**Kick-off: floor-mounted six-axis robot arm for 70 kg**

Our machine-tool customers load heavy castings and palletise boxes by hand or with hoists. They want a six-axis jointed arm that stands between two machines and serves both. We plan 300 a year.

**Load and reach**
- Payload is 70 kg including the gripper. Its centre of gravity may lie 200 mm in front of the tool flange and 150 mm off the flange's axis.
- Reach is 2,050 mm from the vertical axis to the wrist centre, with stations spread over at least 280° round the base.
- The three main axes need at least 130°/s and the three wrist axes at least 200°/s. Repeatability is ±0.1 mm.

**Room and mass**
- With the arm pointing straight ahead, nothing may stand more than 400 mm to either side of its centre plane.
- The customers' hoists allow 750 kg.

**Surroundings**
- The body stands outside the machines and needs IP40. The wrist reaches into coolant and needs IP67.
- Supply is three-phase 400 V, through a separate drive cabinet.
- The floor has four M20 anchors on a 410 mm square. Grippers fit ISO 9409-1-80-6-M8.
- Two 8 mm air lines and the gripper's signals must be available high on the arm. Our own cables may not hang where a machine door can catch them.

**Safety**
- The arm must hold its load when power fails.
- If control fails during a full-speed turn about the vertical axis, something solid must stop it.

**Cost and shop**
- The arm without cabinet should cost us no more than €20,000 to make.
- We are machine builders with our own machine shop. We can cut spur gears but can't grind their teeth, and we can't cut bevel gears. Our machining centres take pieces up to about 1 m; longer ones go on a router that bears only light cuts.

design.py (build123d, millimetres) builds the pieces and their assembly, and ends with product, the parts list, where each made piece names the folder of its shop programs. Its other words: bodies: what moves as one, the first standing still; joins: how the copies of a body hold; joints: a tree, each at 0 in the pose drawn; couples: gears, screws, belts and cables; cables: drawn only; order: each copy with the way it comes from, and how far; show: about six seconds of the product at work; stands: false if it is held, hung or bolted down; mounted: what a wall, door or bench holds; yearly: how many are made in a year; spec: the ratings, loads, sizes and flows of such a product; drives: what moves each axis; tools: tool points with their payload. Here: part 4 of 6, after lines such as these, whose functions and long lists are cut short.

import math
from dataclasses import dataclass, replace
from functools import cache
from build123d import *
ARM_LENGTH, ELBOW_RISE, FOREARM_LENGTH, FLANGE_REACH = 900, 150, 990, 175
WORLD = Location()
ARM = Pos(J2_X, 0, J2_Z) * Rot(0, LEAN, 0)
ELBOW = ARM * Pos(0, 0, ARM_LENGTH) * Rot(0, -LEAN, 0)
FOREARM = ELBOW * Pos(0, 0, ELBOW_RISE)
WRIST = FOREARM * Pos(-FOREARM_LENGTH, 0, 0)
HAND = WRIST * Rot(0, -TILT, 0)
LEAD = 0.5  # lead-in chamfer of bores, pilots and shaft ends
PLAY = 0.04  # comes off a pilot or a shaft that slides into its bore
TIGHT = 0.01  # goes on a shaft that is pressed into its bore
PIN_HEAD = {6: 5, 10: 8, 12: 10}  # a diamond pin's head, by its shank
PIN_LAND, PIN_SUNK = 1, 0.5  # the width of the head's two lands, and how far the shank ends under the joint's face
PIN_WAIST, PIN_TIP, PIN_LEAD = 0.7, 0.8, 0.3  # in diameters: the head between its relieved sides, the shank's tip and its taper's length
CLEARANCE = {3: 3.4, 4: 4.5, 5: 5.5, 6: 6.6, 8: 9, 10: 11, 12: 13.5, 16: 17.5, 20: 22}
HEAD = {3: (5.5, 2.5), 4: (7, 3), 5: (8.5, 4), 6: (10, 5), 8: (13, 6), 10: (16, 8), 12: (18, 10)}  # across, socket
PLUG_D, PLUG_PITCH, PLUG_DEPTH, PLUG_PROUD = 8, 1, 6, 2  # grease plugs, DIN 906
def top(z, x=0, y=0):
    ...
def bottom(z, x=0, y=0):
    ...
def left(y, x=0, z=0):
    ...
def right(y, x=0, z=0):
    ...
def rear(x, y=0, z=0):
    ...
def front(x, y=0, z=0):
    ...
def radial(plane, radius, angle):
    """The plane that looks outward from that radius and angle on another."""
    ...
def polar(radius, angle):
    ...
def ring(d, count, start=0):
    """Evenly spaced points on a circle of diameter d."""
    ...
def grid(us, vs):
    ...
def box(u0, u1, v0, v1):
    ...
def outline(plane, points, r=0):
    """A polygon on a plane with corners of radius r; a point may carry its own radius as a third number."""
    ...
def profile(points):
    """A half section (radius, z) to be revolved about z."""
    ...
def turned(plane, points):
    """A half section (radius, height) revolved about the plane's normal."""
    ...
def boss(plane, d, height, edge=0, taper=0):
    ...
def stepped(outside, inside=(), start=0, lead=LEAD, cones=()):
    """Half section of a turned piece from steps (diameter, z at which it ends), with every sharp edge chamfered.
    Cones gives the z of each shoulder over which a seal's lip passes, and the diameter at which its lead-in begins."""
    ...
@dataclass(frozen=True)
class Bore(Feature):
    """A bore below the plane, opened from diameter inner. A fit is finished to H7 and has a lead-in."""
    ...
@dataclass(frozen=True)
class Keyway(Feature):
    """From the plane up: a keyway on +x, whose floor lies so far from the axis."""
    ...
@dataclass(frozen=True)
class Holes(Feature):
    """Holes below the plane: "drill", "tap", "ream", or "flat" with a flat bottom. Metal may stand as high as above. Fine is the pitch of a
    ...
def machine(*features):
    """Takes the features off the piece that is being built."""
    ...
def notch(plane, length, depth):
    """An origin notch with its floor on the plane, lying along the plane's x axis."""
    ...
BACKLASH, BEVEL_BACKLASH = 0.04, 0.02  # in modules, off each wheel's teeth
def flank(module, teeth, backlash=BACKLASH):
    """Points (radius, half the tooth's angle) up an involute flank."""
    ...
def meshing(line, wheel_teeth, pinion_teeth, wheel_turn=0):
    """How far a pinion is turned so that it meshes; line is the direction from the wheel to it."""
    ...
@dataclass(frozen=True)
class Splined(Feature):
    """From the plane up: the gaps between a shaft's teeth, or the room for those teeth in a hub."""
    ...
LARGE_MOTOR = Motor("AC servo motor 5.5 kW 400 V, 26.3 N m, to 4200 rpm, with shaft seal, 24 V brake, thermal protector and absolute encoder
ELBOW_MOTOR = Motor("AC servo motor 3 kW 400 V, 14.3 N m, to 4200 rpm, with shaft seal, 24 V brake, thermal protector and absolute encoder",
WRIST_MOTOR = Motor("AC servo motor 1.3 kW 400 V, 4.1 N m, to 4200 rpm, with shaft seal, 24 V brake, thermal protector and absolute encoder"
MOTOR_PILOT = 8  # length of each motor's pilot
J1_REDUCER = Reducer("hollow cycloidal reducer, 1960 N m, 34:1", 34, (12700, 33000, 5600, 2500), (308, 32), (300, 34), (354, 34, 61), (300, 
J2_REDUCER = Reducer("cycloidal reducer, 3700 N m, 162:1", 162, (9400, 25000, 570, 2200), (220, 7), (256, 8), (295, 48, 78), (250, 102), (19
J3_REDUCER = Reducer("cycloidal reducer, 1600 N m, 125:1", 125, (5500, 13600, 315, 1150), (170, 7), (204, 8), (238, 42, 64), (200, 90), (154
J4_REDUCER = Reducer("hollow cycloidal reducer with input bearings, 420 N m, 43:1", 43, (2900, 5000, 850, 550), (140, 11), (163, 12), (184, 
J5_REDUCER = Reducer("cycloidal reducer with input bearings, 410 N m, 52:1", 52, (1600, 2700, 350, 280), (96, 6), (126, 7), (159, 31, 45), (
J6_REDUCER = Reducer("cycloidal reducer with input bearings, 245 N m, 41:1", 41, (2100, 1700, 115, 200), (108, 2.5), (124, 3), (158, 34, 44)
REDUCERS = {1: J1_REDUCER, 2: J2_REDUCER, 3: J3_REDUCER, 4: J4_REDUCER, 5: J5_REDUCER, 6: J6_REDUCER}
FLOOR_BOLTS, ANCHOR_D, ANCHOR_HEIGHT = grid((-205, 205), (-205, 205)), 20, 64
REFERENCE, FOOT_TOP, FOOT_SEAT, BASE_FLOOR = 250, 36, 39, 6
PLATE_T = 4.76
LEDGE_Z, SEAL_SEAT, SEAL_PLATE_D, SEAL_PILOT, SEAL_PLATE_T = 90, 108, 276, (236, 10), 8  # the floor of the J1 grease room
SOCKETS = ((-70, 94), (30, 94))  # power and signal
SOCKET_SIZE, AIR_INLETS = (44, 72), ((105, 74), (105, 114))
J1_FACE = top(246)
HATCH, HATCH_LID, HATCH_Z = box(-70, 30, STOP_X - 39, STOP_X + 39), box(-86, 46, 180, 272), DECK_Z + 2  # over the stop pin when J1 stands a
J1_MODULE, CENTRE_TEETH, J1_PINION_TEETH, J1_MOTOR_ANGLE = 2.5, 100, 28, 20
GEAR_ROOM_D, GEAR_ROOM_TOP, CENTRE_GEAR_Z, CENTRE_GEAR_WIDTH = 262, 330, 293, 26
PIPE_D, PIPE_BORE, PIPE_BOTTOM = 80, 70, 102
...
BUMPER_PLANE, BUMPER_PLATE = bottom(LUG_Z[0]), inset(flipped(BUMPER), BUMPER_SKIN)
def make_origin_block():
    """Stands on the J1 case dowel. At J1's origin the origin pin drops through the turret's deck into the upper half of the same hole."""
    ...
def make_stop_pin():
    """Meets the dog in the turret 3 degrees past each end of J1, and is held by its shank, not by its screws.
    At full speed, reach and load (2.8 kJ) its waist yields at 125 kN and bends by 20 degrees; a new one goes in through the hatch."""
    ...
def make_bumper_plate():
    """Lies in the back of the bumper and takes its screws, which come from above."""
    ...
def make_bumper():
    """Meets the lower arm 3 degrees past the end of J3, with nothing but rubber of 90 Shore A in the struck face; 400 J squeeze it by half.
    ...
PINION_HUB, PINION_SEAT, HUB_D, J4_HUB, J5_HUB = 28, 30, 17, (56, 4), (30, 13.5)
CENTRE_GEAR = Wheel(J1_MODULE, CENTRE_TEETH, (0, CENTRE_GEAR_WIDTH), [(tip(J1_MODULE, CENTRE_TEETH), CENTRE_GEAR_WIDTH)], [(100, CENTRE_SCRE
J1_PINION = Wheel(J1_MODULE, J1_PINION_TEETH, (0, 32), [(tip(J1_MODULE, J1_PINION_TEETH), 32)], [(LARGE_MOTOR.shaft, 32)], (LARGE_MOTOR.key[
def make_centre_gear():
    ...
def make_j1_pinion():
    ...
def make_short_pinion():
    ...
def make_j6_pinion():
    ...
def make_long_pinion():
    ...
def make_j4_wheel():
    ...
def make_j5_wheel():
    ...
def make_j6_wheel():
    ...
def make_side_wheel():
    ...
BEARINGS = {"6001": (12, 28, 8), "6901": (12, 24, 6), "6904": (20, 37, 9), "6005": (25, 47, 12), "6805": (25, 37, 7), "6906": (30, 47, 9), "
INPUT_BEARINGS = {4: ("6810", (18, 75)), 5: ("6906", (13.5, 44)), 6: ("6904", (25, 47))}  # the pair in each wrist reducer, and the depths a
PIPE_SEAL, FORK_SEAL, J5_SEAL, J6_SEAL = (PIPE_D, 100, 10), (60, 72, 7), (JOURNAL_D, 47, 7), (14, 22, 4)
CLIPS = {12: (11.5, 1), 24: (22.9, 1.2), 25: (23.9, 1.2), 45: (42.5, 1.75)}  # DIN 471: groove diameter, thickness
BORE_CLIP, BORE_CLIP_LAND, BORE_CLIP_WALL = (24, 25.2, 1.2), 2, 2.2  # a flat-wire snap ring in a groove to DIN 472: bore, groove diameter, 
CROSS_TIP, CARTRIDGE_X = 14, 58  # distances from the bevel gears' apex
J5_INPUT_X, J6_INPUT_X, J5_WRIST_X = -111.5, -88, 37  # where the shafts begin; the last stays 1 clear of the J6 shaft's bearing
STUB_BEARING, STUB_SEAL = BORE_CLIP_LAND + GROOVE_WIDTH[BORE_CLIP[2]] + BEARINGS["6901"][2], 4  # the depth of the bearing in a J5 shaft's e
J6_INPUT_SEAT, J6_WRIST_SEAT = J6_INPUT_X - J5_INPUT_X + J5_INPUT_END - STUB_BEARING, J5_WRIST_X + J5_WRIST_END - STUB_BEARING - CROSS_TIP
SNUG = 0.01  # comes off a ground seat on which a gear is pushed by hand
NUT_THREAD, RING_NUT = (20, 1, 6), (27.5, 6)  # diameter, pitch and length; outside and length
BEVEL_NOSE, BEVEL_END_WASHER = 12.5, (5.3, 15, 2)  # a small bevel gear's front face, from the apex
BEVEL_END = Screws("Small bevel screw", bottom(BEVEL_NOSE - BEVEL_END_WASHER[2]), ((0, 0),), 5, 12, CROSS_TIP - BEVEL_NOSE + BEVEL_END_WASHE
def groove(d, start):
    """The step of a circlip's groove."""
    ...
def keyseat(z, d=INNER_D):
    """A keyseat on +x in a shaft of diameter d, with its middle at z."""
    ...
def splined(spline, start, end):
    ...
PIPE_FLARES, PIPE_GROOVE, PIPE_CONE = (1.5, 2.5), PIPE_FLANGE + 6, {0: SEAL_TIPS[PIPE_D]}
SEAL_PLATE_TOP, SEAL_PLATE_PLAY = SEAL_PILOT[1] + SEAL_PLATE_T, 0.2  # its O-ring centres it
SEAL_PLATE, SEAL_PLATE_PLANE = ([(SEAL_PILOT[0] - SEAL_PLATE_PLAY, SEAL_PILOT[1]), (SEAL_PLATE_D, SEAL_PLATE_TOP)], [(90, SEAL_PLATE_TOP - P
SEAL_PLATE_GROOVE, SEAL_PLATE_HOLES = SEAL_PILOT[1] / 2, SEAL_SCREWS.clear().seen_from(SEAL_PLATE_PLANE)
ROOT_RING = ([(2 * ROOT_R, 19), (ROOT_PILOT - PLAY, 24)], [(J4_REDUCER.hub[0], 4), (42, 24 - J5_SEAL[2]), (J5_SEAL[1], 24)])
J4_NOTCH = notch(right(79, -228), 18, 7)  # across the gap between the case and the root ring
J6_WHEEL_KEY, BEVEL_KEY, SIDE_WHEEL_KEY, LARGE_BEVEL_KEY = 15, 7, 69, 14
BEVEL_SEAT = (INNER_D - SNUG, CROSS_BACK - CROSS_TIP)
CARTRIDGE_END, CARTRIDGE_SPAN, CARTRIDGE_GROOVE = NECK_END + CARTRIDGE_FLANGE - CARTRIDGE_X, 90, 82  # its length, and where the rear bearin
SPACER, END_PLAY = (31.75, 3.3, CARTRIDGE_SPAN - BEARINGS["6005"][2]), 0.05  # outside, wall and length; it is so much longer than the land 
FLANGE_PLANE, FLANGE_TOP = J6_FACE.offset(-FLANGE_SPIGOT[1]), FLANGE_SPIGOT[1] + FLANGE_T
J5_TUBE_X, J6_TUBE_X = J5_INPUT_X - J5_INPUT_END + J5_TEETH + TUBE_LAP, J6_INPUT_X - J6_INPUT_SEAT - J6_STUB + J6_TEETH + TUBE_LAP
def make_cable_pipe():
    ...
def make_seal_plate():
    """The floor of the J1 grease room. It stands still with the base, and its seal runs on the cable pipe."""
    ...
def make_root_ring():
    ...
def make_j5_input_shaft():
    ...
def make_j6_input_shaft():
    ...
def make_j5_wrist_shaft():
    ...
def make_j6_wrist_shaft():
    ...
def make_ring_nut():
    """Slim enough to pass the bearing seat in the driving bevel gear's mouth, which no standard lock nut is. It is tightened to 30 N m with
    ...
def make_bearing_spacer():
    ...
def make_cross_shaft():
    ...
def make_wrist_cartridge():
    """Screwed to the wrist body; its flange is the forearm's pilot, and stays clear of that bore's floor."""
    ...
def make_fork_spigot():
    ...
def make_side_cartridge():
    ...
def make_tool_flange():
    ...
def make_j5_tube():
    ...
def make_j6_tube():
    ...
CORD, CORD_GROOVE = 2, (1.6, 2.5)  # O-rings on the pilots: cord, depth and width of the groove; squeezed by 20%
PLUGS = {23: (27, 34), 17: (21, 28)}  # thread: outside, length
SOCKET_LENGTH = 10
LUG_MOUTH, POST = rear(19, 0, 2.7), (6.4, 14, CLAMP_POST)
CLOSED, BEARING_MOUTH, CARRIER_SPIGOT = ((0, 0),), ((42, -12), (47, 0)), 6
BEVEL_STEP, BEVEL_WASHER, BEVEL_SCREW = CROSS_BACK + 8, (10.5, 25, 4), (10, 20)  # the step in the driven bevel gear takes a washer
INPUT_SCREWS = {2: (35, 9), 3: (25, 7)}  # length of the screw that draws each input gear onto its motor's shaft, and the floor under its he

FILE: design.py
@cache
def make_screw(d, length):
    across, socket = HEAD[d]
    with BuildPart() as screw:
        revolve(profile([(0, -length), (d / 2 - 0.5, -length), (d / 2, 0.5 - length), (d / 2, 0), (across / 2, 0), (across / 2, 0.9 * d), (across / 2 - 0.1 * d, d), (0, d)]), Axis.Z)
        with BuildSketch(top(d)):
            RegularPolygon(socket / 2, 6, major_radius=False)
        extrude(amount=-0.55 * d, mode=Mode.SUBTRACT)
    return screw.part


@cache
def make_set_screw(d, length):
    with BuildPart() as screw:
        revolve(profile([(0, -length), (0.4 * d, -length), (d / 2, 0.1 * d - length), (d / 2, 0), (0, 0)]), Axis.Z)
        with BuildSketch():
            RegularPolygon(d / 4, 6, major_radius=False)
        extrude(amount=-0.4 * length, mode=Mode.SUBTRACT)
    return screw.part


@cache
def make_grease_plug():
    """Its cone of 1:16 has the thread's size at z = 0, and can go no deeper."""
    with BuildPart() as plug:
        revolve(profile([(0, -PLUG_DEPTH), *((PLUG_D / 2 + z / 32, z) for z in (-PLUG_DEPTH, PLUG_PROUD)), (0, PLUG_PROUD)]), Axis.Z)
        with BuildSketch(top(PLUG_PROUD)):
            RegularPolygon(PLUG_D / 4, 6, major_radius=False)
        extrude(amount=-4, mode=Mode.SUBTRACT)
    return plug.part


@cache
def make_washer(bore, outside, thickness):
    with BuildPart() as washer:
        revolve(profile(box(bore / 2, outside / 2, 0, thickness)), Axis.Z)
    return washer.part


@cache
def make_bearing_ring(code, outer):
    bore, outside, width = BEARINGS[code]
    land, edge = (outside - bore) * 0.16, 0.3
    r0, r1 = bore / 2 + land, outside / 2 - land
    inner_ring = [(bore / 2 + edge, 0), (r0, 0), (r0, width), (bore / 2 + edge, width), (bore / 2, width - edge), (bore / 2, edge)]
    outer_ring = [(r0 + 0.05, edge), (r1, edge), (r1, 0), (outside / 2 - edge, 0), (outside / 2, edge), (outside / 2, width - edge), (outside / 2 - edge, width), (r1, width), (r1, width - edge), (r0 + 0.05, width - edge)]
    inner_ring[2:2] = [(r0, width * 0.3), (r0 - land / 3, width * 0.4), (r0 - land / 3, width * 0.6), (r0, width * 0.7)]
    outer_ring += [(r + 0.05, z) for r, z in inner_ring[5:1:-1]]
    with BuildPart() as piece:
        revolve(profile(outer_ring if outer else inner_ring), Axis.Z)
    return piece.part


@cache
def make_circlip(d):
    seat, thickness = CLIPS[d]
    with BuildPart() as clip:
        revolve(profile(box(seat / 2, seat / 2 + 1.2 + d * 0.05, 0, thickness)), Axis.Z, 335)
    return clip.part


@cache
def make_bore_circlip():
    """A ring of constant section, without lugs: it turns round the J6 shaft's circlip in one plane, and must pass that one's lugs."""
    _, seat, thickness = BORE_CLIP
    with BuildPart() as clip:
        revolve(profile(box(seat / 2 - BORE_CLIP_WALL, seat / 2, 0, thickness)), Axis.Z, 320)
    return clip.part


@cache
def make_lip_seal(shaft, outside, width):
    r0, r1 = shaft / 2, outside / 2
    with BuildPart() as seal:
        revolve(profile([(r0 + 1, 0), (r1, 0), (r1, width), (r1 - 1.5, width), (r1 - 1.5, 2), (r0 + 2.2, 2), (r0 + 1.6, width - 1), (r0, width - 1.5)]), Axis.Z)
    return seal.part


@cache
def make_o_ring(pilot):
    with BuildPart() as piece:
        Torus(pilot / 2 - CORD_GROOVE[0] + CORD / 2, CORD / 2)
    return piece.part


@cache
def make_grease_ring():
    with BuildPart() as piece:
        Torus((GREASE_RING + CORD) / 2, CORD / 2)
    return piece.part


def cord_groove(pilot, z):
    return turned(Plane.XY, box(pilot / 2 - CORD_GROOVE[0], pilot, z - CORD_GROOVE[1] / 2, z + CORD_GROOVE[1] / 2))


@cache
def make_key():
    with BuildPart() as key:
        with BuildSketch(rear(0)):
            SlotOverall(KEY_LENGTH - 0.02, KEY_WIDTH - 0.002, rotation=90)
        extrude(amount=KEY_WIDTH)
    return key.part


@cache
def make_diamond_pin(d, length, shank):
    """A round shank, and a head that bears only on two lands, on +y and -y. Along x it lets its hole stray by a fiftieth of its diameter."""
    r, head = (d + TIGHT) / 2, (PIN_HEAD[d] - PLAY) / 2
    land, waist = PIN_LAND / 2, PIN_WAIST * head
    with BuildPart() as pin:
        revolve(profile([(0, 0), (PIN_TIP * d / 2, 0), (r, PIN_LEAD * d), (r, shank), (head, shank), (head, length - LEAD), (head - LEAD, length), (0, length)]), Axis.Z)
        with BuildSketch(top(shank)):
            Circle(d)
            add(outline(Plane.XY, [(waist, 0), (land, head + PLAY), (-land, head + PLAY), (-waist, 0), (-land, -head - PLAY), (land, -head - PLAY)]), mode=Mode.SUBTRACT)
        extrude(amount=length - shank, mode=Mode.SUBTRACT)
    return pin.part


def miter_gear(size, hub, bore_cut):
    """A ground miter gear with its apex at the origin and a tooth on +x. The hub's half section runs from behind the heel round to the toe.
    Bought, as the shop has no bevel generator."""
    (teeth, width), m, root2 = size, BEVEL_MODULE, math.sqrt(2)
    cone, virtual = m * teeth / root2, teeth * root2
    toe = 1 - width / cone

    def at(height, share=1.0):
        return (cone + height) / root2 * share, (cone - height) / root2 * share

    heel_root, toe_root = at(-1.6 * m), at(-1.6 * m, toe)
    side = [(r, math.pi / virtual - a) for r, a in flank(m, virtual, BEVEL_BACKLASH)]
    side.append((side[-1][0] + m, side[-1][1] * 1.5))
    spots = [(r * math.cos(a) - cone, way * r * math.sin(a)) for way, run in ((1, side), (-1, side[::-1])) for r, a in run]
    with BuildPart() as gear:
        revolve(profile([toe_root, at(m, toe), at(m), heel_root, (hub[0][0], heel_root[1]), *hub, (hub[-1][0], toe_root[1])]), Axis.Z)
        gap = Solid.make_loft([Wire.make_polygon([(at(h, s)[0], y * s, at(h, s)[1]) for h, y in spots]) for s in (toe - 0.06, 1.06)], True)
        add([Rot(0, 0, 360 * (k + 0.5) / teeth) * gap for k in range(teeth)], mode=Mode.SUBTRACT)
        machine(bore_cut)
    return gear.part


LARGE_BEVEL_END, BEVEL_MOUTH = CARTRIDGE_X - SHIM_T, BEARINGS["6001"][1] / 2
LARGE_HUB = [(19, LARGE_BEVEL_END - 1), (16, LARGE_BEVEL_END - 1), (16, LARGE_BEVEL_END)]


def make_large_bevel_gear():
    """Drives J5. It is centred by its ground bore, keyed, and clamped by the ring nut; the J6 shaft's front bearing floats in its mouth."""
    end, bore, step, room = LARGE_BEVEL_END, OUTER_D / 2, J5_WRIST_X + RING_NUT[1], RING_NUT[0] / 2 + 1
    hub = [*LARGE_HUB, (bore + 0.3, end), (bore, end - 0.3), (bore, step), (room, step), (room, J5_WRIST_X), (BEVEL_MOUTH, J5_WRIST_X)]
    return miter_gear(LARGE_BEVEL, hub, Keyway("Keyway", top(step), KEY_WIDTH, bore + KEY_IN_HUB, end - step))


def make_driven_bevel_gear():
    end, bore = LARGE_BEVEL_END, GEAR_SPLINE.bore / 2
    hub = [*LARGE_HUB, (13, end), (13, end - 1), (bore, end - 1), (bore, BEVEL_STEP), (BEVEL_MOUTH, BEVEL_STEP)]
    return miter_gear(LARGE_BEVEL, hub, Splined("Spline", top(BEVEL_STEP), GEAR_SPLINE, end - BEVEL_STEP, hub=True))


@cache
def make_small_bevel_gear():
    """Pushed on by hand, keyed, and drawn against its shim by a screw in the shaft's end."""
    end, bore = CROSS_BACK - SHIM_T, INNER_D / 2
    hub = [(11, end - 0.5), (10.5, end), (bore + 0.3, end), (bore, end - 0.3), (bore, BEVEL_NOSE), (8.5, BEVEL_NOSE)]
    return miter_gear(SMALL_BEVEL, hub, Keyway("Keyway", Plane.XY, KEY_WIDTH, bore + KEY_IN_HUB, end))


def motor_section(motor):
    """The body's outline, with its corners cut back for the screws."""
    half, cut = motor.frame / 2 - 1, (motor.circle / 2 - HEAD[motor.bolt][0] / 2 - 3) * math.sqrt(2)
    return [(x * a, y * b) for x, y in ((1, 1), (-1, 1), (-1, -1), (1, -1)) for a, b in ((half, cut - half), (cut - half, half))[:: x * y]]


def motor_sockets(motor):
    """Thread and place of the power socket and the encoder socket."""
    if motor.rear_plugs:
        return (17, bottom(-motor.brake, 0, 34.5)), (17, bottom(-motor.length))
    return (23, right(motor.frame / 2 - 1, 0, 22 - motor.body if motor is LARGE_MOTOR else -60)), (17, right(motor.encoder_d / 2 + 2, 0, (-motor.brake - motor.length) / 2))


def motor_bearing(motor):
    return motor.collar[0], round(motor.collar[0] * 1.9), round(motor.frame / 11)


@cache
def make_stator(motor):
    bore, outside, width = motor_bearing(motor)
    pilot = (motor.pilot - PLAY) / 2
    with BuildPart() as stator:
        extrude(outline(top(-motor.flange), box(-motor.frame / 2, motor.frame / 2, -motor.frame / 2, motor.frame / 2), motor.frame / 7), motor.flange)
        extrude(outline(top(-motor.body), motor_section(motor), 3), motor.body - motor.flange)
        add(turned(Plane.XY, [(0, 0), (pilot, 0), (pilot, MOTOR_PILOT - LEAD), (pilot - LEAD, MOTOR_PILOT), (0, MOTOR_PILOT)]))
        room = [(outside, width - motor.body), (motor.frame * 0.56, -width - 4), (outside, -4), (bore + 0.1, MOTOR_PILOT - motor.seal[1]), (motor.seal[0], MOTOR_PILOT)]
        add([turned(Plane.XY, stepped(room, start=-motor.body, lead=1e3)), cord_groove(motor.pilot, MOTOR_PILOT / 2)], mode=Mode.SUBTRACT)
        machine(Holes("Screw holes", Plane.XY, ring(motor.circle, 4, 45), CLEARANCE[motor.bolt], motor.flange, through=True))
        if not motor.rear_plugs:
            add(boss(motor_sockets(motor)[0][1], 23, SOCKET_LENGTH))
    return stator.part


@cache
def make_brake(motor):
    with BuildPart() as brake:
        extrude(outline(top(-motor.brake), motor_section(motor), 3), motor.brake - motor.body)
        room = [(motor.shaft + 2, 18 - motor.brake), (motor.frame * 0.66, 26 - motor.brake), (motor.collar[0] + 8, -motor.body)]
        add(turned(Plane.XY, stepped(room, start=-motor.brake, lead=1e3)), mode=Mode.SUBTRACT)
        if motor.rear_plugs:
            add(boss(motor_sockets(motor)[0][1], 17, SOCKET_LENGTH))
    return brake.part


@cache
def make_encoder(motor):
    r, plane = motor.encoder_d / 2, motor_sockets(motor)[1][1]
    with BuildPart() as encoder:
        revolve(profile([(0, -motor.length), (r, -motor.length, 4), (r, -motor.brake), (r - 4, -motor.brake), (r - 4, 10 - motor.length), (0, 10 - motor.length)]), Axis.Z)
        add([boss(plane.offset(-5), 22, 5), boss(plane, 17, SOCKET_LENGTH)])
    return encoder.part


@cache
def make_rotor(motor):
    """Encoder disc, brake disc, magnet drum and keyed shaft."""
    bore, _, width = motor_bearing(motor)
    steps = [(motor.encoder_d - 12, -motor.brake - 8), (motor.shaft, 19 - motor.brake), (motor.frame * 0.62, 25 - motor.brake), (bore, width + 2 - motor.body), (motor.frame * 0.54, -width - 6), motor.collar, (motor.shaft - PLAY / 2, motor.reach)]
    key_width, key_height = motor.key
    with BuildPart() as rotor:
        revolve(profile(stepped(steps, start=-motor.brake - 10, lead=0.3)), Axis.Z)
        with BuildSketch(rear(0, 0, (motor.collar[1] + motor.reach) / 2)):
            SlotOverall(motor.reach - motor.collar[1] - 4, key_width - 0.02, rotation=90)
        extrude(amount=motor.shaft / 2 + key_height)
        machine(shaft_end_thread(motor))
    return rotor.part


def shaft_end_thread(motor):
    return Holes("Centre thread", top(motor.reach), ((0, 0),), motor.end_screw, 2.5 * motor.end_screw, "tap")


@cache
def make_plug(thread):
    outside, length = PLUGS[thread]
    with BuildPart() as plug:
        revolve(profile(stepped([(outside, 16), (outside - 5, length)], [(thread, SOCKET_LENGTH), (0, length)])), Axis.Z)
    return plug.part


def reducer_rows(reducer):
    """Seal journal and width, and the depths at which the two main bearings begin."""
    race, outside, width = reducer.bearing
    seal = round(width * 0.4)
    first = reducer.body[1] + seal + 1
    return min(reducer.hub[0], outside - (outside - race) // 2), seal, first, reducer.pilot[1] - width - 4


@cache
def make_case(reducer, *holes):
    (race, outside, width), (_, _, first, second) = reducer.bearing, reducer_rows(reducer)
    outer = [(reducer.pilot[0] - PLAY, -reducer.flange[2]), (reducer.flange[0], -reducer.flange[1]), (reducer.body[0] - PLAY, -reducer.body[1])]
    inner = [(outside, -second), (outside - (outside - race) / 3, -first - width), (outside, -reducer.body[1])]
    with BuildPart() as case:
        revolve(profile(stepped(outer[: 2 + (reducer.body[1] < reducer.flange[1])], inner, start=-reducer.pilot[1])), Axis.Z)
        add(cord_groove(reducer.pilot[0], -reducer.flange[2] - 5), mode=Mode.SUBTRACT)
        if reducer.flats:
            Box(reducer.flats, reducer.flats, 400, mode=Mode.INTERSECT)
        machine(*holes)
    return case.part


def sun(reducer):
    """The sun gear on the input: diameter, and the depths between which it lies."""
    return reducer.centre + 10, reducer.pilot[1] - 22, reducer.pilot[1] - 14


def make_carrier(reducer, *features, mouth=(), spigot=0, bearings=()):
    """The output: both carrier halves with the discs between them, and the three planet gears at the back of a closed one.
    The mouth gives the steps in which its bore ends. With bearings, it carries the input between them."""
    (race, outside, width), (journal, _, first, second) = reducer.bearing, reducer_rows(reducer)
    end, (sun_d, sun_from, sun_to) = reducer.pilot[1] - 1, sun(reducer)
    outer = [(race + 6, -second - width), (race - 0.1, -second), (outside - (outside - race) / 3 - 1, -first - width), (race - 0.1, -first)]
    outer += [(journal - PLAY, -reducer.hub[1]), (reducer.hub[0] - PLAY, 0)] if journal < reducer.hub[0] else [(journal - PLAY, 0)]
    outer += [(spigot - PLAY, CARRIER_SPIGOT)] * bool(spigot)
    inner = [(reducer.centre, -sun_to - 0.1), (sun_d + 1, -sun_from + 0.1), (reducer.centre, -16 if mouth else outer[-1][1]), *mouth]
    if mouth == CLOSED:  # the sun gear comes in from behind, on the motor's shaft
        inner = [(sun_d + 1, 1 - sun_from), *inner[2:]]
    if bearings:
        (_, seat, wide), (ahead, behind) = BEARINGS[bearings[0]], bearings[1]
        inner = [(seat, -behind), (sun_d + 1, -ahead - wide), *([(seat, -ahead), (sun_d + 1, 1 - ahead), *mouth] if mouth else [(seat, 0)])]
    with BuildPart() as carrier:
        revolve(profile(stepped(outer, inner, start=-end)), Axis.Z)
        if spigot:
            add(cord_groove(spigot, CARRIER_SPIGOT / 2), mode=Mode.SUBTRACT)
        if mouth == CLOSED and not bearings:
            planet = (race / 2 - 4 - sun_d / 2 - 1) / 2
            with BuildSketch(top(-end)):
                Circle(race / 2 - 2)
                with PolarLocations(sun_d / 2 + 1 + planet, 3):
                    Circle(planet, mode=Mode.SUBTRACT)
            extrude(amount=5, mode=Mode.SUBTRACT)
        machine(*features)
    return carrier.part


def input_head(j):
    """How far the head of the screw in a motor's input gear lies from the mounting face. The gear stays 2 off the shaft's end."""
    return MOTORS[j][0].reach + 2 + INPUT_SCREWS[j][1]


def socket_input(j):
    """An input gear on the motor's keyed shaft. Its screw draws it against the shaft's shoulder, where friction holds 150 N m at J2 and 45 at J3, more than their peaks."""
    (motor, _, face), (sun_d, sun_from, sun_to), hub = MOTORS[j], sun(REDUCERS[j]), REDUCERS[j].centre - 2
    start, end = (OUTPUT_Y - face.origin.Y + z for z in (motor.collar[1], input_head(j)))
    floor = end - INPUT_SCREWS[j][1]
    with BuildPart() as piece:
        revolve(profile(stepped([(hub, -sun_to), (sun_d, -sun_from), (hub, end)], [(motor.shaft, floor), (CLEARANCE[motor.end_screw], end)], start, 0.3)), Axis.Z)
        machine(Keyway("Keyway", top(start), motor.key[0], motor.shaft / 2 + motor.key[1] + 0.3, floor - start))
    return piece.part


def grease_ways(j):
    """In a closed carrier: the recess for the O-ring, the way in, and the way across to the pins and the sun gear ahead of the discs."""
    reducer, (radius, angle) = REDUCERS[j], GREASE_WAYS[j]
    depth, rim, at = reducer_rows(reducer)[2] + reducer.bearing[2] + 6, reducer.bearing[1] / 2, (polar(radius, angle),)
    return [
        Holes("O-ring recess", Plane.XY, at, GREASE_RING + 2 * CORD, CORD_GROOVE[0], "flat"),
        Holes("Grease way", Plane.XY, at, GREASE_WAY_D - 1, depth),
        Holes("Cross way", radial(top(-depth), rim, angle), ((0, 0),), GREASE_WAY_D, rim, through=True),
    ]


SLEEVE_TOP = CENTRE_GEAR_Z - J1_FACE.origin.Z
SLEEVE_THREADS = CENTRE_SCREWS.tapped(16).seen_from(J1_FACE)
J4_WHEEL_DEPTH = WHEEL_X[4] - J4_FACE.origin.X


def make_j1_input():
    (sun_d, sun_from, sun_to), sleeve = sun(J1_REDUCER), J1_REDUCER.centre - 0.1
    outside = [(sleeve, -sun_to), (sun_d, -sun_from), (sleeve, SLEEVE_TOP - 16), (146, SLEEVE_TOP), (CENTRE_GEAR.bore - PLAY, SLEEVE_TOP + 6)]
    with BuildPart() as piece:
        revolve(profile(stepped(outside, [(84, SLEEVE_TOP), (94, SLEEVE_TOP + 6)], -J1_REDUCER.pilot[1] + 13, 0.3)), Axis.Z)
        machine(SLEEVE_THREADS)
    return piece.part


def carried_input(j, behind, ahead, start, *features, inside=()):
    """A wrist reducer's input: its sun gear between two bearing seats, with the steps behind and ahead of them."""
    (sun_d, sun_from, sun_to), (code, (first, second)) = sun(REDUCERS[j]), INPUT_BEARINGS[j]
    seat, _, width = BEARINGS[code]
    steps = [*behind, (seat, -second), (seat + 5, -sun_to), (sun_d, -sun_from), (seat + 5, -first - width), *ahead]
    with BuildPart() as piece:
        revolve(profile(stepped(steps, inside, start, 0.3)), Axis.Z)
        machine(*features)
    return piece.part


def make_j4_input():
    """A sleeve, whose rear bearing stands 5 from the J4 wheel. The bearing in its bore carries the J5 shaft at the J5 wheel."""
    z, d, seat, end = -J4_WHEEL_DEPTH - WHEEL_WIDTH, J4_SPLINE.tip, J4_REDUCER.centre, -INPUT_BEARINGS[4][1][0]
    behind = [(d, z - 1.85), groove(45, z - 1.85), (d, -J4_WHEEL_DEPTH), (seat - SNUG, J4_HUB[1] - J4_WHEEL_DEPTH)]
    return carried_input(4, behind, [(seat, end)], z - 5.3, splined(J4_SPLINE, z - 5.3, -J4_WHEEL_DEPTH), inside=[(37, z + 15.5), (34, z + 19.5), (28, end)])


J6_APEX = J6_FACE.origin.X - SIDE_X
J6_INPUT_THREAD = BEVEL_END.tapped().seen_from(top(-J6_APEX))
J5_INPUT_THREAD = Holes("Gear screw thread", top(J5_FACE.origin.Y - J5_WRIST_X), ((0, 0),), BEVEL_SCREW[0], 18, "tap")


def make_j5_input():
    shoulder, end = (J5_FACE.origin.Y - y for y in (CARTRIDGE_X, J5_WRIST_X))
    return carried_input(5, [], [(J5_REDUCER.centre, shoulder), (GEAR_SPLINE.tip, end)], 2 - J5_REDUCER.pilot[1], splined(GEAR_SPLINE, shoulder + SHIM_T, end), J5_INPUT_THREAD)


def make_j6_input():
    start = J6_APEX + CROSS_TIP
    return carried_input(6, [(BEVEL_SEAT[0], start + BEVEL_SEAT[1])], [(J6_REDUCER.centre, -INPUT_BEARINGS[6][1][0])], start, keyseat(start + BEVEL_KEY), J6_INPUT_THREAD)


@cache
def make_panel_socket():
    """A rectangular bulkhead socket with its locking frame."""
    width, height = SOCKET_SIZE
    with BuildPart() as socket:
        extrude(outline(top(-22), box(-width / 2 + 1, width / 2 - 1, -height / 2 + 1, height / 2 - 1), 3), 22)
        extrude(outline(Plane.XY, box(-34, 34, -45, 45), 4), 5)
        extrude(outline(top(5), box(-22, 22, -43, 43), 4), 24)
        extrude(outline(top(14), [(-18, -39), (18, -39), (18, 33), (12, 39), (-18, 39)], 1), 15, mode=Mode.SUBTRACT)
        machine(Holes("Screw holes", top(5), grid((-28, 28), (-32, 32)), CLEARANCE[4], 5, through=True))
    return socket.part


@cache
def make_air_fitting():
    """A push-in bulkhead elbow for 8 mm hose."""
    with BuildPart() as fitting:
        revolve(profile([(0, -16), (PANEL_THREAD / 2, -16), (PANEL_THREAD / 2, 0), (7, 0), (7, 36, 5), (0, 36)]), Axis.Z)
        with BuildSketch():
            RegularPolygon(8.5, 6, major_radius=False)
        extrude(amount=8)
        add(turned(right(0, 0, 28), stepped([(13, 22), (15, 27)])))
        add([boss(top(-16), 8, 14), boss(top(-3), 5, 33), boss(right(0, 0, 28), 5, 14), boss(right(13, 0, 28), 8, 14)], mode=Mode.SUBTRACT)
    return fitting.part


@cache
def make_hand_socket():
    with BuildPart() as socket:
        revolve(profile(stepped([(PANEL_THREAD, 0), (18, 4), (15, 20)], [(0, 10), (10, 20)], start=-12)), Axis.Z)
    return socket.part


@cache
def make_nut(d, across, height):
    with BuildPart() as nut:
        with BuildSketch():
            RegularPolygon(across / 2, 6, major_radius=False)
        extrude(amount=height)
        edge = across * 0.06
        revolve(profile([(d / 2, 0), (across / 2, 0), (across * 0.58, edge), (across * 0.58, height - edge), (across / 2, height), (d / 2, height)]), Axis.Z, mode=Mode.INTERSECT)
    return nut.part


@cache
def make_anchor():
    """Only as much of the stud as stands above the floor; the rest is set in the concrete."""
    with BuildPart() as stud:
        revolve(profile(stepped([(ANCHOR_D, 0)], start=-ANCHOR_HEIGHT)), Axis.Z)
    return stud.part


def clamp_centre(bundle):
    return -bundle / 2 - CLAMP_TAB, 0, bundle / 2 + CLAMP_BAND


@cache
def make_clamp(bundle):
    """A cushioned loop clamp. Its screw stands at the origin and the harness runs along y."""
    x, _, z = clamp_centre(bundle)
    with BuildPart() as clamp:
        extrude(outline(Plane.XY, box(x, 8, -CLAMP_WIDTH / 2, CLAMP_WIDTH / 2)), CLAMP_BAND - 0.1)
        add(boss(Plane.XY, CLAMP_WIDTH - 1, CLAMP_BAND))
        with BuildSketch(left(CLAMP_WIDTH / 2, x, z + 0.05)):
            Circle(bundle / 2 + CLAMP_BAND - 0.1)
            Circle(bundle / 2, mode=Mode.SUBTRACT)
        extrude(amount=CLAMP_WIDTH)
        add(boss(Plane.XY, CLEARANCE[6], CLAMP_BAND), mode=Mode.SUBTRACT)
    return clamp.part


@cache
def make_earth_lug():
    """A toothed ring terminal, which bites through to bare metal; its barrel points to +x."""
    with BuildPart() as lug:
        with BuildSketch():
            Circle(6)
            with Locations((8, 0)):
                Rectangle(16, 4)
            Circle(CLEARANCE[6] / 2, mode=Mode.SUBTRACT)
        extrude(amount=LUG_T)
        add(boss(LUG_MOUTH.offset(-10), 5, 10))
    return lug.part


@cache
def make_standoff():
    with BuildPart() as standoff:
        revolve(profile(box(1.5, STANDOFF_HOLE / 2, 0, STANDOFF)), Axis.Z)
    return standoff.part


# ================================================================ Where the pieces stand
def on(link, plane, z=0, turn=0):
    """A place on a plane of a link: z along its normal, turned about it."""
    return link * plane.location * Pos(0, 0, z) * Rot(0, 0, turn)


def spread(link, plane, points, z=0, turn=0):
    return [on(link, plane) * Pos(u, v, z) * Rot(0, 0, turn) for u, v in points]


def under(screw, depth, turn=0):
    """The place of what lies under a single screw's head."""
    return spread(screw.link, screw.plane, screw.at, -depth, turn)[0]


def keyed(shaft, z, d=INNER_D):
    """The place of a key in its seat."""
    return shaft * Pos(d / 2 - KEY_IN_SHAFT, 0, z)


def case_of(j, screws, face, *features):
    """A reducer's case with the holes for its screws and its dowel."""
    reducer, dowel = REDUCERS[j], CASE_DOWELS[j]
    hole = dowel.above(through=reducer.flange[2] - reducer.flange[1]).seen_from(Plane(dowel.link.inverse() * CASE[j]))
    return make_case(reducer, screws.clear().seen_from(face), hole, *(feature.seen_from(face) for feature in features))


def carrier_of(j, *features, **form):
    """A reducer's output with its threads and the holes for its dowels."""
    dowels = OUTPUT_DOWELS[j]
    holes = (dowels.above if j in (1, 5) else dowels.below)("flat").seen_from(Plane(dowels.link.inverse() * CARRIER[j]))
    return make_carrier(REDUCERS[j], *features, *OUTPUT_THREADS.get(j, ()), holes, bearings=INPUT_BEARINGS.get(j, ()), **form)


def input_rings(j, outer):
    code, depths = INPUT_BEARINGS[j]
    return [INPUT[j] * Pos(0, 0, -depth - BEARINGS[code][2]) * make_bearing_ring(code, outer) for depth in depths]


def main_bearings(place, reducer):
    race, outside, width = reducer.bearing
    return [place * Pos(0, 0, -depth - width) * make_washer(race, outside, width) for depth in reducer_rows(reducer)[2:]]


def main_seal(place, reducer):
    journal, width = reducer_rows(reducer)[:2]
    return place * Pos(0, 0, -reducer.body[1] - 0.5) * Rot(180, 0, 0) * make_lip_seal(journal, reducer.bearing[1], width)


def case_ring(place, reducer):
    return place * Pos(0, 0, -reducer.flange[2] - 5) * make_o_ring(reducer.pilot[0])


def motor_bearings(joints):
    pieces = []
    for j in joints:
        motor = MOTORS[j][0]
        bore, outside, width = motor_bearing(motor)
        pieces += [STATOR[j] * Pos(0, 0, z) * make_washer(bore + 0.1, outside, width) for z in (-width - 4, -motor.body)]
    return pieces


def motor_seal(j):
    """Flush with the pilot's face, with its lip toward the grease."""
    motor = MOTORS[j][0]
    return STATOR[j] * Pos(0, 0, MOTOR_PILOT - motor.seal[1]) * make_lip_seal(motor.collar[0], *motor.seal)


def plug(j, which):
    return STATOR[j] * motor_sockets(MOTORS[j][0])[which][1].location


# Each wheel is turned so that its teeth lie in its neighbour's gaps.
PINION_TURN = {1: -meshing(J1_MOTOR_ANGLE, CENTRE_TEETH, J1_PINION_TEETH), **{j: meshing(-a, WHEEL_TEETH[j], PINION_TEETH[j]) for j, a in MOTOR_ANGLES.items()}}
LARGE_TURN, SMALL_TURN = 180 / LARGE_BEVEL[0], 180 / SMALL_BEVEL[0]
STATOR = {j: on(link, face) for j, (_, link, face) in MOTORS.items()}
ROTOR = {1: on(WORLD, MOTORS[1][2], turn=PINION_TURN[1]), 2: on(WORLD, J2_MOTOR), 3: on(ELBOW, J3_MOTOR), **{j: on(ELBOW, face, turn=PINION_TURN[j]) for j, face in WRIST_MOTORS.items()}}
CASE = {1: on(WORLD, J1_FACE), 2: on(WORLD, J2_FACE), 3: on(ELBOW, J3_FACE), 4: on(FOREARM, J4_FACE), 5: on(HAND, J5_FACE), 6: on(HAND, J6_FACE)}
CARRIER = {**CASE, 2: on(ARM, left(OUTPUT_Y)), 3: on(ARM, left(OUTPUT_Y, 0, ARM_LENGTH)), 5: on(WRIST, J5_FACE)}
INPUT = {**CASE, 5: on(WRIST, J5_FACE, turn=-LARGE_TURN), 6: on(HAND, J6_FACE, turn=SMALL_TURN - SIDE_TURN)}
OUTPUT_THREADS = {
    1: [screws.tapped().seen_from(J1_FACE) for screws in (J1_OUTER, J1_INNER, J1_SUNK)],
    2: [J2_OUTPUT.tapped().seen_from(left(OUTPUT_Y))],
    3: [J3_OUTPUT.tapped().seen_from(left(OUTPUT_Y, 0, ARM_LENGTH))],
    4: [J4_OUTPUT.tapped().seen_from(J4_FACE)],
    6: [FLANGE_SCREWS.tapped().seen_from(J6_FACE)],
}
J5_CARRIER_CUTS = [J5_OUTPUT.sunk(6).seen_from(J5_FACE), J5_OUTPUT.clear().seen_from(J5_FACE)]
J6_RECESS, J6_NOTCH = Bore("Flange recess", Plane.XY, FLANGE_SPIGOT[0], FLANGE_SPIGOT[1] + FLANGE_GAP), notch(left(-59.5, -155), 14, 4)
WRIST_JOINTS = tuple(WRIST_MOTORS)
PINION_END = WRIST_MOTOR.collar[1] + PINION_SEAT
J1_PINION_END = LARGE_MOTOR.collar[1] + J1_PINION.face[1]
J1_WASHER, WRIST_WASHER, FLOOR_WASHER = (13.5, 44, 4), (5.5, 18, 2), (21, 37, 3)
J5_INPUT, J6_INPUT = on(FOREARM, front(J5_INPUT_X)), on(FOREARM, front(J6_INPUT_X))
J5_WRIST, J6_WRIST = on(WRIST, rear(J5_WRIST_X)), on(WRIST, rear(CROSS_TIP))
CROSS = (on(WRIST, left(0)), on(HAND, left(0, SIDE_X), turn=SIDE_TURN))  # from each bevel gear's apex
SMALL_BEVELS = (on(WRIST, rear(0)), *CROSS, on(HAND, front(SIDE_X), turn=SMALL_TURN - SIDE_TURN))
BEARING_PLACES = {  # all sealed on both sides
    "6816": [on(WORLD, top(CENTRE_GEAR_Z + 6))],
    "6805": [on(FOREARM, front(WHEEL_X[5] - J5_HUB[1]))],
    "6005": [on(FOREARM, J4_FACE, -12), on(WRIST, rear(CARTRIDGE_X)), on(WRIST, rear(CARTRIDGE_X), CARTRIDGE_SPAN)],
    "6901": [J6_INPUT * Pos(0, 0, J6_INPUT_SEAT), J6_WRIST * Pos(0, 0, J6_WRIST_SEAT)],
    "6001": [J6_INPUT, on(WRIST, rear(CROSS_BACK)), *(place * Pos(0, 0, z) for place in CROSS for z in (CROSS_BACK, CROSS_NOSE - 8))],
    "6812": [on(WRIST, left(FORK_BEARING_Y))],
}
KEYS = [keyed(place, CROSS_TIP + BEVEL_KEY) for place in SMALL_BEVELS] + [keyed(place, CROSS_TIP + SIDE_WHEEL_KEY) for place in CROSS] + [keyed(J6_INPUT, J6_WHEEL_KEY), keyed(J5_WRIST, LARGE_BEVEL_KEY, OUTER_D)]
LARGE_BEVELS = (on(WRIST, rear(0)), on(WRIST, right(0), turn=LARGE_TURN))
J5_SEALS = [on(FOREARM, rear(RING_X - ROOT_RING[0][-1][1])), on(WRIST, front(NECK_END + CARTRIDGE_FLANGE))]  # each with its lip toward the grease
J6_SEALS = [place * Pos(0, 0, -STUB_SEAL) * Rot(180, 0, 0) for place in BEARING_PLACES["6901"]]
GREASE_PLUGS = [(name, ports.link * place) for name, ports in GREASE_PORTS.items() for place in ports.places()]

CLAMPS = {
    "base": under(BASE_CLAMP, CLAMP_BAND, 90), "turret": under(TURRET_CLAMP, CLAMP_BAND, -112), "column": under(COLUMN_CLAMP, CLAMP_BAND, 41),
    "J2": under(J2_CLAMP, CLAMP_BAND), "J3": under(J3_CLAMP, CLAMP_BAND), "elbow": under(ELBOW_CLAMP, CLAMP_BAND),
}
EARTH_LUGS = [under(BASE_EARTH, LUG_T), under(ARM_EARTH, LUG_T, 200)]
SMALL_CLIPS = [place * Pos(0, 0, z) for z in (BEARINGS["6901"][2], -CLIPS[INNER_D][1]) for place in BEARING_PLACES["6901"]]
GREASE_RINGS = [CARRIER[j] * Pos(*polar(*way), -CORD_GROOVE[0] / 2) for j, way in GREASE_WAYS.items()]
TURRET_GROMMET_PLACE, ELBOW_GROMMET_PLACE = on(WORLD, PORT_SCREWS.plane, -GROMMET_T), on(ELBOW, GROMMET_SCREWS.plane, -GROMMET_T)
PLATE_FACE = CONNECTOR_PLATE.offset(PLATE_T)
AIR_PLACES = [*spread(WORLD, PLATE_FACE, AIR_INLETS, turn=-90), *spread(ELBOW, SHELF_TOP, AIR_OUTLETS)]
HAND_PLACES = spread(ELBOW, SHELF_BACK, HAND_SOCKETS)
NUT_PLACES = [place * Pos(0, 0, -6 - t) for place, t in zip(AIR_PLACES + HAND_PLACES, [PLATE_T] * 2 + [SHELF_T] * 4)]
BOARD_PLACE = on(WORLD, BOARD_SCREWS.plane, -BOARD[2])

if __name__ == "__main__":
    assembly = Compound(children=[
        WORLD * make_base(),  # Base-1
        *[place * make_washer(*DRAIN_FILTER) for place in spread(WORLD, BASE_DRAINS.plane, BASE_DRAINS.at, -DRAIN_FILTER[2])],  # Drain filter
        *[place * make_washer(*FLOOR_WASHER) for place in spread(WORLD, top(FOOT_SEAT), FLOOR_BOLTS)],  # Floor washer
        *[place * make_anchor() for place in spread(WORLD, top(ANCHOR_HEIGHT), FLOOR_BOLTS)],  # Anchor stud
        *[place * make_nut(ANCHOR_D, 30, 18) for place in spread(WORLD, top(FOOT_SEAT + FLOOR_WASHER[2]), FLOOR_BOLTS)],  # Anchor nut
        on(WORLD, CONNECTOR_PLATE) * make_connector_plate(),  # Connector plate-1
        *PLATE_SCREWS.copies(),  # Connector plate screw
        *[place * make_panel_socket() for place in spread(WORLD, PLATE_FACE, SOCKETS)],  # Base socket
        *SOCKET_SCREWS.copies(),  # Socket screw
        *[place * make_air_fitting() for place in AIR_PLACES],  # Air fitting
        *[place * make_hand_socket() for place in HAND_PLACES],  # Hand socket
        *[place * make_nut(PANEL_THREAD, 18, 6) for place in NUT_PLACES],  # Panel nut
        on(WORLD, STOP_FOOT) * make_stop_pin(),  # Stop pin-1
        *STOP_SCREWS.copies(),  # Stop screw
        ORIGIN_PLACE * make_origin_block(),  # Origin block-1
        *J1_ORIGIN.copies(),  # Origin block screw
        on(WORLD, SEAL_PLATE_PLANE) * make_seal_plate(),  # Seal plate-1
        on(WORLD, SEAL_PLATE_PLANE, SEAL_PLATE_GROOVE) * make_o_ring(SEAL_PILOT[0]),  # Seal plate O-ring-1
        on(WORLD, SEAL_PLATE_PLANE, SEAL_PLATE_TOP - PIPE_SEAL[2]) * make_lip_seal(*PIPE_SEAL),  # Pipe seal-1
        *SEAL_SCREWS.copies(),  # Seal plate screw

        CASE[1] * case_of(1, replace(J1_CASE, at=J1_CIRCLE), J1_FACE),  # J1 case-1
        CARRIER[1] * carrier_of(1, spigot=GEAR_ROOM_D),  # J1 carrier-1
        INPUT[1] * make_j1_input(),  # J1 input-1
        *main_bearings(CASE[1], J1_REDUCER),  # J1 main bearing
        main_seal(CASE[1], J1_REDUCER),  # J1 lip seal-1
        case_ring(CASE[1], J1_REDUCER),  # J1 O-ring-1
        CASE[1] * Pos(0, 0, CARRIER_SPIGOT / 2) * make_o_ring(GEAR_ROOM_D),  # J1 output O-ring-1
        *J1_CASE.copies(),  # J1 case screw
        *CASE_DOWELS[1].copies(),  # J1 case dowel
        *OUTPUT_DOWELS[1].copies(),  # J1 output dowel
        on(WORLD, top(CENTRE_GEAR_Z)) * make_centre_gear(),  # Centre gear-1
        *CENTRE_SCREWS.copies(),  # Centre gear screw
        on(WORLD, top(PIPE_BOTTOM)) * make_cable_pipe(),  # Cable pipe-1
        on(WORLD, top(PIPE_BOTTOM + PIPE_GROOVE)) * make_o_ring(PIPE_D),  # Pipe O-ring-1
        *PIPE_SCREWS.copies(),  # Pipe screw
        WORLD * make_turret(),  # Turret-1
        *J1_OUTER.copies(),  # J1 deck screw
        *J1_INNER.copies(),  # J1 column screw
        *J1_SUNK.copies(),  # J1 pad screw
        on(WORLD, top(HATCH_Z)) * make_hatch_lid(),  # Hatch lid-1
        *HATCH_SCREWS.copies(),  # Hatch screw
        COLUMN_LID * make_column_lid(),  # Column lid-1
        *COLUMN_SCREWS[0].copies(),  # Column lid front screw
        *COLUMN_SCREWS[1].copies(),  # Column lid rear screw
        ROTOR[1] * Pos(0, 0, LARGE_MOTOR.collar[1]) * make_j1_pinion(),  # J1 pinion-1
        ROTOR[1] * Pos(0, 0, J1_PINION_END) * make_washer(*J1_WASHER),  # J1 pinion washer-1
        ROTOR[1] * Pos(0, 0, J1_PINION_END + J1_WASHER[2]) * make_screw(12, 30),  # J1 pinion screw-1
        WORLD * make_motor_lid(),  # Motor lid-1
        *J1_LID.copies(),  # Motor lid screw
        on(WORLD, BATTERY_PLATE) * make_battery_lid(),  # Battery lid-1
        *[place * make_standoff() for place in spread(BOARD_PLACE, Plane.XY, BOARD_SCREWS.at, -STANDOFF)],  # Standoff
        BOARD_PLACE * make_battery_board(),  # Battery board-1
        *BOARD_SCREWS.copies(),  # Board screw
        *BATTERY_SCREWS.copies(),  # Battery lid screw
        TURRET_GROMMET_PLACE * make_turret_grommet(),  # Turret grommet-1
        *PORT_SCREWS.copies(),  # Turret grommet screw
        WORLD * make_duct(),  # Duct-1
        *DUCT_SCREWS.copies(),  # Duct screw
        WORLD * make_shoulder_bracket(),  # Shoulder bracket-1
        *SHOULDER_FOOT.copies(),  # Shoulder bracket screw
        WORLD * make_shoulder_cover(),  # Shoulder cover-1
        *SHOULDER_FACE.copies(),  # Shoulder cover screw
        *SHOULDER_TAB.copies(),  # Shoulder tab screw

        *[STATOR[j] * make_stator(LARGE_MOTOR) for j in (1, 2)],  # Large stator
        *[ROTOR[j] * make_rotor(LARGE_MOTOR) for j in (1, 2)],  # Large rotor
        *[STATOR[j] * make_brake(LARGE_MOTOR) for j in (1, 2)],  # Large brake
        *[STATOR[j] * make_encoder(LARGE_MOTOR) for j in (1, 2)],  # Large encoder
        *motor_bearings((1, 2)),  # Large motor bearing
        *[STATOR[j] * Pos(0, 0, MOTOR_PILOT / 2) * make_o_ring(LARGE_MOTOR.pilot) for j in (1, 2)],  # Large motor O-ring
        *[motor_seal(j) for j in (1, 2)],  # Large motor seal
        STATOR[3] * make_stator(ELBOW_MOTOR),  # Elbow stator-1
        ROTOR[3] * make_rotor(ELBOW_MOTOR),  # Elbow rotor-1
        STATOR[3] * make_brake(ELBOW_MOTOR),  # Elbow brake-1
        STATOR[3] * make_encoder(ELBOW_MOTOR),  # Elbow encoder-1
        *motor_bearings((3,)),  # Elbow motor bearing
        STATOR[3] * Pos(0, 0, MOTOR_PILOT / 2) * make_o_ring(ELBOW_MOTOR.pilot),  # Elbow motor O-ring-1
        motor_seal(3),  # Elbow motor seal-1
        *[STATOR[j] * make_stator(WRIST_MOTOR) for j in WRIST_JOINTS],  # Wrist stator
        *[ROTOR[j] * make_rotor(WRIST_MOTOR) for j in WRIST_JOINTS],  # Wrist rotor
        *[STATOR[j] * make_brake(WRIST_MOTOR) for j in WRIST_JOINTS],  # Wrist brake
        *[STATOR[j] * make_encoder(WRIST_MOTOR) for j in WRIST_JOINTS],  # Wrist encoder
        *motor_bearings(WRIST_JOINTS),  # Wrist motor bearing
        *[STATOR[j] * Pos(0, 0, MOTOR_PILOT / 2) * make_o_ring(WRIST_MOTOR.pilot) for j in WRIST_JOINTS],  # Wrist motor O-ring
        *[motor_seal(j) for j in WRIST_JOINTS],  # Wrist motor seal
        *[plug(j, 0) * make_plug(23) for j in (1, 2, 3)],  # Large power plug
        *[plug(j, 0) * make_plug(17) for j in WRIST_JOINTS],  # Wrist power plug
        *[plug(j, 1) * make_plug(17) for j in MOTORS],  # Encoder plug
        *MOTOR_SCREWS[1].copies(),  # J1 motor screw
        *MOTOR_SCREWS[2].copies(),  # J2 motor screw
        *MOTOR_SCREWS[3].copies(),  # J3 motor screw
        *MOTOR_SCREWS[4].copies(),  # J4 motor screw
        *MOTOR_SCREWS[5].copies(),  # J5 motor screw
        *MOTOR_SCREWS[6].copies(),  # J6 motor screw

        CASE[2] * case_of(2, J2_CASE, J2_FACE),  # J2 case-1
        CARRIER[2] * carrier_of(2, *grease_ways(2), mouth=CLOSED),  # J2 carrier-1
        INPUT[2] * socket_input(2),  # J2 input-1
        ROTOR[2] * Pos(0, 0, input_head(2)) * make_screw(LARGE_MOTOR.end_screw, INPUT_SCREWS[2][0]),  # J2 input screw-1
        *main_bearings(CASE[2], J2_REDUCER),  # J2 main bearing
        main_seal(CASE[2], J2_REDUCER),  # J2 lip seal-1
        case_ring(CASE[2], J2_REDUCER),  # J2 O-ring-1
        *J2_CASE.copies(),  # J2 case screw
        *CASE_DOWELS[2].copies(),  # J2 case dowel
        *OUTPUT_DOWELS[2].copies(),  # J2 output dowel
        WORLD * make_j2_cover(),  # J2 cover-1
        *J2_LID.copies(),  # J2 cover screw
        ARM * make_lower_arm(),  # Lower arm-1
        *J2_OUTPUT.copies(),  # J2 output screw
        *J3_OUTPUT.copies(),  # J3 output screw
        on(ARM, BLANKING_PLUG) * make_set_screw(BLANKING_D, BLANKING_D),  # Blanking plug-1
        *[place * make_grease_ring() for place in GREASE_RINGS],  # Grease way O-ring

        CASE[3] * case_of(3, J3_CASE, J3_FACE),  # J3 case-1
        CARRIER[3] * carrier_of(3, *grease_ways(3), mouth=CLOSED),  # J3 carrier-1
        INPUT[3] * socket_input(3),  # J3 input-1
        ROTOR[3] * Pos(0, 0, input_head(3)) * make_screw(ELBOW_MOTOR.end_screw, INPUT_SCREWS[3][0]),  # J3 input screw-1
        *main_bearings(CASE[3], J3_REDUCER),  # J3 main bearing
        main_seal(CASE[3], J3_REDUCER),  # J3 lip seal-1
        case_ring(CASE[3], J3_REDUCER),  # J3 O-ring-1
        *J3_CASE.copies(),  # J3 case screw
        *CASE_DOWELS[3].copies(),  # J3 case dowel
        *OUTPUT_DOWELS[3].copies(),  # J3 output dowel
        ELBOW * make_elbow_housing(),  # Elbow housing-1
        ELBOW * make_j3_cover(),  # J3 cover-1
        *J3_LID.copies(),  # J3 cover screw
        ELBOW * make_rear_cover(),  # Rear cover-1
        *REAR_LID.copies(),  # Rear cover screw
        ELBOW_GROMMET_PLACE * make_grommet(),  # Grommet-1
        *GROMMET_SCREWS.copies(),  # Grommet screw
        on(ELBOW, BUMPER_PLANE) * make_bumper(),  # Bumper-1
        on(ELBOW, BUMPER_PLANE) * make_bumper_plate(),  # Bumper plate-1
        *BUMPER_SCREWS.copies(),  # Bumper screw
        ELBOW * make_fitting_shelf(),  # Fitting shelf-1
        *SHELF_SCREWS.copies(),  # Shelf screw
        ELBOW * make_elbow_bracket(),  # Elbow bracket-1
        *ELBOW_FOOT.copies(),  # Elbow bracket screw
        ELBOW * make_elbow_cover(),  # Elbow cover-1
        *ELBOW_FACE.copies(),  # Elbow cover screw

        ROTOR[4] * Pos(0, 0, WRIST_MOTOR.collar[1]) * make_long_pinion(),  # Long pinion-1
        ROTOR[5] * Pos(0, 0, WRIST_MOTOR.collar[1]) * make_short_pinion(),  # Short pinion-1
        ROTOR[6] * Pos(0, 0, PINION_END) * Rot(180, 0, 0) * make_j6_pinion(),  # J6 pinion-1
        *[ROTOR[j] * Pos(0, 0, PINION_END) * make_washer(*WRIST_WASHER) for j in WRIST_JOINTS],  # Pinion washer
        *[ROTOR[j] * Pos(0, 0, PINION_END + WRIST_WASHER[2]) * make_screw(5, 12) for j in WRIST_JOINTS],  # Pinion screw
        CASE[4] * case_of(4, J4_CASE, J4_FACE, J4_NOTCH),  # J4 case-1
        CARRIER[4] * carrier_of(4, mouth=BEARING_MOUTH),  # J4 carrier-1
        INPUT[4] * make_j4_input(),  # J4 input-1
        *input_rings(4, False),  # J4 input inner ring
        *input_rings(4, True),  # J4 input outer ring
        *main_bearings(CASE[4], J4_REDUCER),  # J4 main bearing
        main_seal(CASE[4], J4_REDUCER),  # J4 lip seal-1
        case_ring(CASE[4], J4_REDUCER),  # J4 O-ring-1
        *J4_CASE.copies(),  # J4 case screw
        *CASE_DOWELS[4].copies(),  # J4 case dowel
        *OUTPUT_DOWELS[4].copies(),  # J4 output dowel
        on(FOREARM, rear(WHEEL_X[4] - J4_HUB[1])) * make_j4_wheel(),  # J4 wheel-1
        on(FOREARM, rear(WHEEL_X[4] + WHEEL_WIDTH)) * make_circlip(45),  # J4 wheel circlip-1
        on(FOREARM, rear(WHEEL_X[5] - J5_HUB[1])) * make_j5_wheel(),  # J5 wheel-1
        on(FOREARM, rear(WHEEL_X[5] + WHEEL_WIDTH)) * make_circlip(24),  # J5 wheel circlip-1
        on(FOREARM, front(BULKHEAD)) * make_j6_wheel(),  # J6 wheel-1
        J5_INPUT * make_j5_input_shaft(),  # J5 input shaft-1
        J6_INPUT * make_j6_input_shaft(),  # J6 input shaft-1
        on(FOREARM, front(RING_X)) * make_root_ring(),  # Root ring-1
        *J4_OUTPUT.copies(),  # J4 output screw
        on(FOREARM, rear(J4_FACE.origin.X), 12) * make_circlip(OUTER_D),  # Root shaft circlip-1
        FOREARM * make_forearm(),  # Forearm-1
        *ROOT_SCREWS.copies(),  # Forearm screw
        *ROOT_DOWEL.copies(),  # Forearm dowel
        *[place * make_lip_seal(*J5_SEAL) for place in J5_SEALS],  # J5 shaft seal
        *[place * make_lip_seal(*J6_SEAL) for place in J6_SEALS],  # J6 shaft seal
        on(FOREARM, front(J5_TUBE_X)) * make_j5_tube(),  # J5 tube-1
        on(FOREARM, front(J6_TUBE_X)) * make_j6_tube(),  # J6 tube-1

        WRIST * make_wrist_body(),  # Wrist body-1
        *NECK_SCREWS.copies(),  # Wrist screw
        *NECK_DOWEL.copies(),  # Wrist dowel
        on(WRIST, rear(CARTRIDGE_X)) * make_wrist_cartridge(),  # Wrist cartridge-1
        on(WRIST, rear(CARTRIDGE_X), CARTRIDGE_GROOVE) * make_o_ring(CARTRIDGE_D),  # Cartridge O-ring-1
        *CARTRIDGE_SCREWS.copies(),  # Wrist cartridge screw
        J5_WRIST * make_j5_wrist_shaft(),  # J5 wrist shaft-1
        J6_WRIST * make_j6_wrist_shaft(),  # J6 wrist shaft-1
        on(WRIST, rear(CARTRIDGE_X), CARTRIDGE_SPAN - SPACER[2]) * make_bearing_spacer(),  # Bearing spacer-1
        J5_WRIST * make_ring_nut(),  # Ring nut-1
        LARGE_BEVELS[0] * make_large_bevel_gear(),  # Large bevel gear-1
        LARGE_BEVELS[1] * make_driven_bevel_gear(),  # Driven bevel gear-1
        *[place * Pos(0, 0, CARTRIDGE_X - SHIM_T) * make_washer(OUTER_D + 0.05, 35, SHIM_T) for place in LARGE_BEVELS],  # Large shim
        LARGE_BEVELS[1] * Pos(0, 0, BEVEL_STEP - BEVEL_WASHER[2]) * make_washer(*BEVEL_WASHER),  # Bevel gear washer-1
        LARGE_BEVELS[1] * Pos(0, 0, BEVEL_STEP - BEVEL_WASHER[2]) * Rot(180, 0, 0) * make_screw(*BEVEL_SCREW),  # Bevel gear screw-1
        *[place * make_small_bevel_gear() for place in SMALL_BEVELS],  # Small bevel gear
        *[on(place, BEVEL_END.plane, -BEVEL_END_WASHER[2]) * make_washer(*BEVEL_END_WASHER) for place in SMALL_BEVELS],  # Small bevel washer
        *[on(place, BEVEL_END.plane) * make_screw(BEVEL_END.d, BEVEL_END.length) for place in SMALL_BEVELS],  # Small bevel screw
        *[place * Pos(0, 0, CROSS_BACK - SHIM_T) * make_washer(INNER_D + 0.05, 18, SHIM_T) for place in SMALL_BEVELS],  # Small shim
        *[place * Pos(0, 0, CROSS_TIP) * make_cross_shaft() for place in CROSS],  # Cross shaft
        *[place * Pos(0, 0, CROSS_NOSE) * make_side_wheel() for place in CROSS],  # Side wheel
        on(WRIST, left(-CROSS_BACK)) * make_fork_spigot(),  # Fork spigot-1
        *SPIGOT_SCREWS.copies(),  # Spigot screw
        on(WRIST, left(FORK_BEARING_Y + FORK_FLOAT + FORK_SEAL[2])) * make_lip_seal(*FORK_SEAL),  # Fork seal-1
        HAND * make_tilting_housing(),  # Tilting housing-1
        on(HAND, left(-CROSS_BACK, SIDE_X)) * make_side_cartridge(),  # Side cartridge-1
        *SIDE_SCREWS.copies(),  # Cartridge screw
        on(HAND, GASKET_PLATE) * make_cover_gasket(),  # Cover gasket-1
        on(HAND, OVAL_PLATE) * make_oval_cover(),  # Oval cover-1
        *OVAL_SCREWS.copies(),  # Oval cover screw
        CASE[5] * case_of(5, J5_CASE, J5_FACE),  # J5 case-1
        CARRIER[5] * carrier_of(5, *J5_CARRIER_CUTS),  # J5 carrier-1
        INPUT[5] * make_j5_input(),  # J5 input-1
        *input_rings(5, False),  # J5 input inner ring
        *input_rings(5, True),  # J5 input outer ring
        *main_bearings(CASE[5], J5_REDUCER),  # J5 main bearing
        main_seal(CASE[5], J5_REDUCER),  # J5 lip seal-1
        case_ring(CASE[5], J5_REDUCER),  # J5 O-ring-1
        *J5_OUTPUT.copies(),  # J5 output screw
        HAND * make_wrist_cap(),  # Wrist cap-1
        *J5_CASE.copies(),  # J5 case screw
        *CASE_DOWELS[5].copies(),  # J5 case dowel
        *OUTPUT_DOWELS[5].copies(),  # J5 output dowel
        CASE[6] * case_of(6, J6_CASE, J6_FACE, J6_NOTCH),  # J6 case-1

        CARRIER[6] * carrier_of(6, J6_RECESS, mouth=CLOSED),  # J6 carrier-1
        INPUT[6] * make_j6_input(),  # J6 input-1
        *input_rings(6, False),  # J6 input inner ring
        *input_rings(6, True),  # J6 input outer ring
        *main_bearings(CASE[6], J6_REDUCER),  # J6 main bearing
        main_seal(CASE[6], J6_REDUCER),  # J6 lip seal-1
        case_ring(CASE[6], J6_REDUCER),  # J6 O-ring-1
        *J6_CASE.copies(),  # J6 case screw
        *CASE_DOWELS[6].copies(),  # J6 case dowel
        *OUTPUT_DOWELS[6].copies(),  # Flange dowel
        on(HAND, FLANGE_PLANE) * make_tool_flange(),  # Tool flange-1
        *FLANGE_SCREWS.copies(),  # Flange screw

        CLAMPS["base"] * make_clamp(BASE_BUNDLE),  # Base clamp-1
        CLAMPS["turret"] * make_clamp(TURRET_BUNDLE),  # Turret clamp-1
        CLAMPS["column"] * make_clamp(J2_BUNDLE),  # Column clamp-1
        *[CLAMPS[where] * make_clamp(ARM_BUNDLE) for where in ("J2", "J3", "elbow")],  # Arm clamp
        *[CLAMPS[where] * Pos(0, 0, -CLAMP_POST) * make_washer(*POST) for where in ("J2", "J3", "column")],  # Clamp post
        *BASE_CLAMP.copies(),  # Base clamp screw
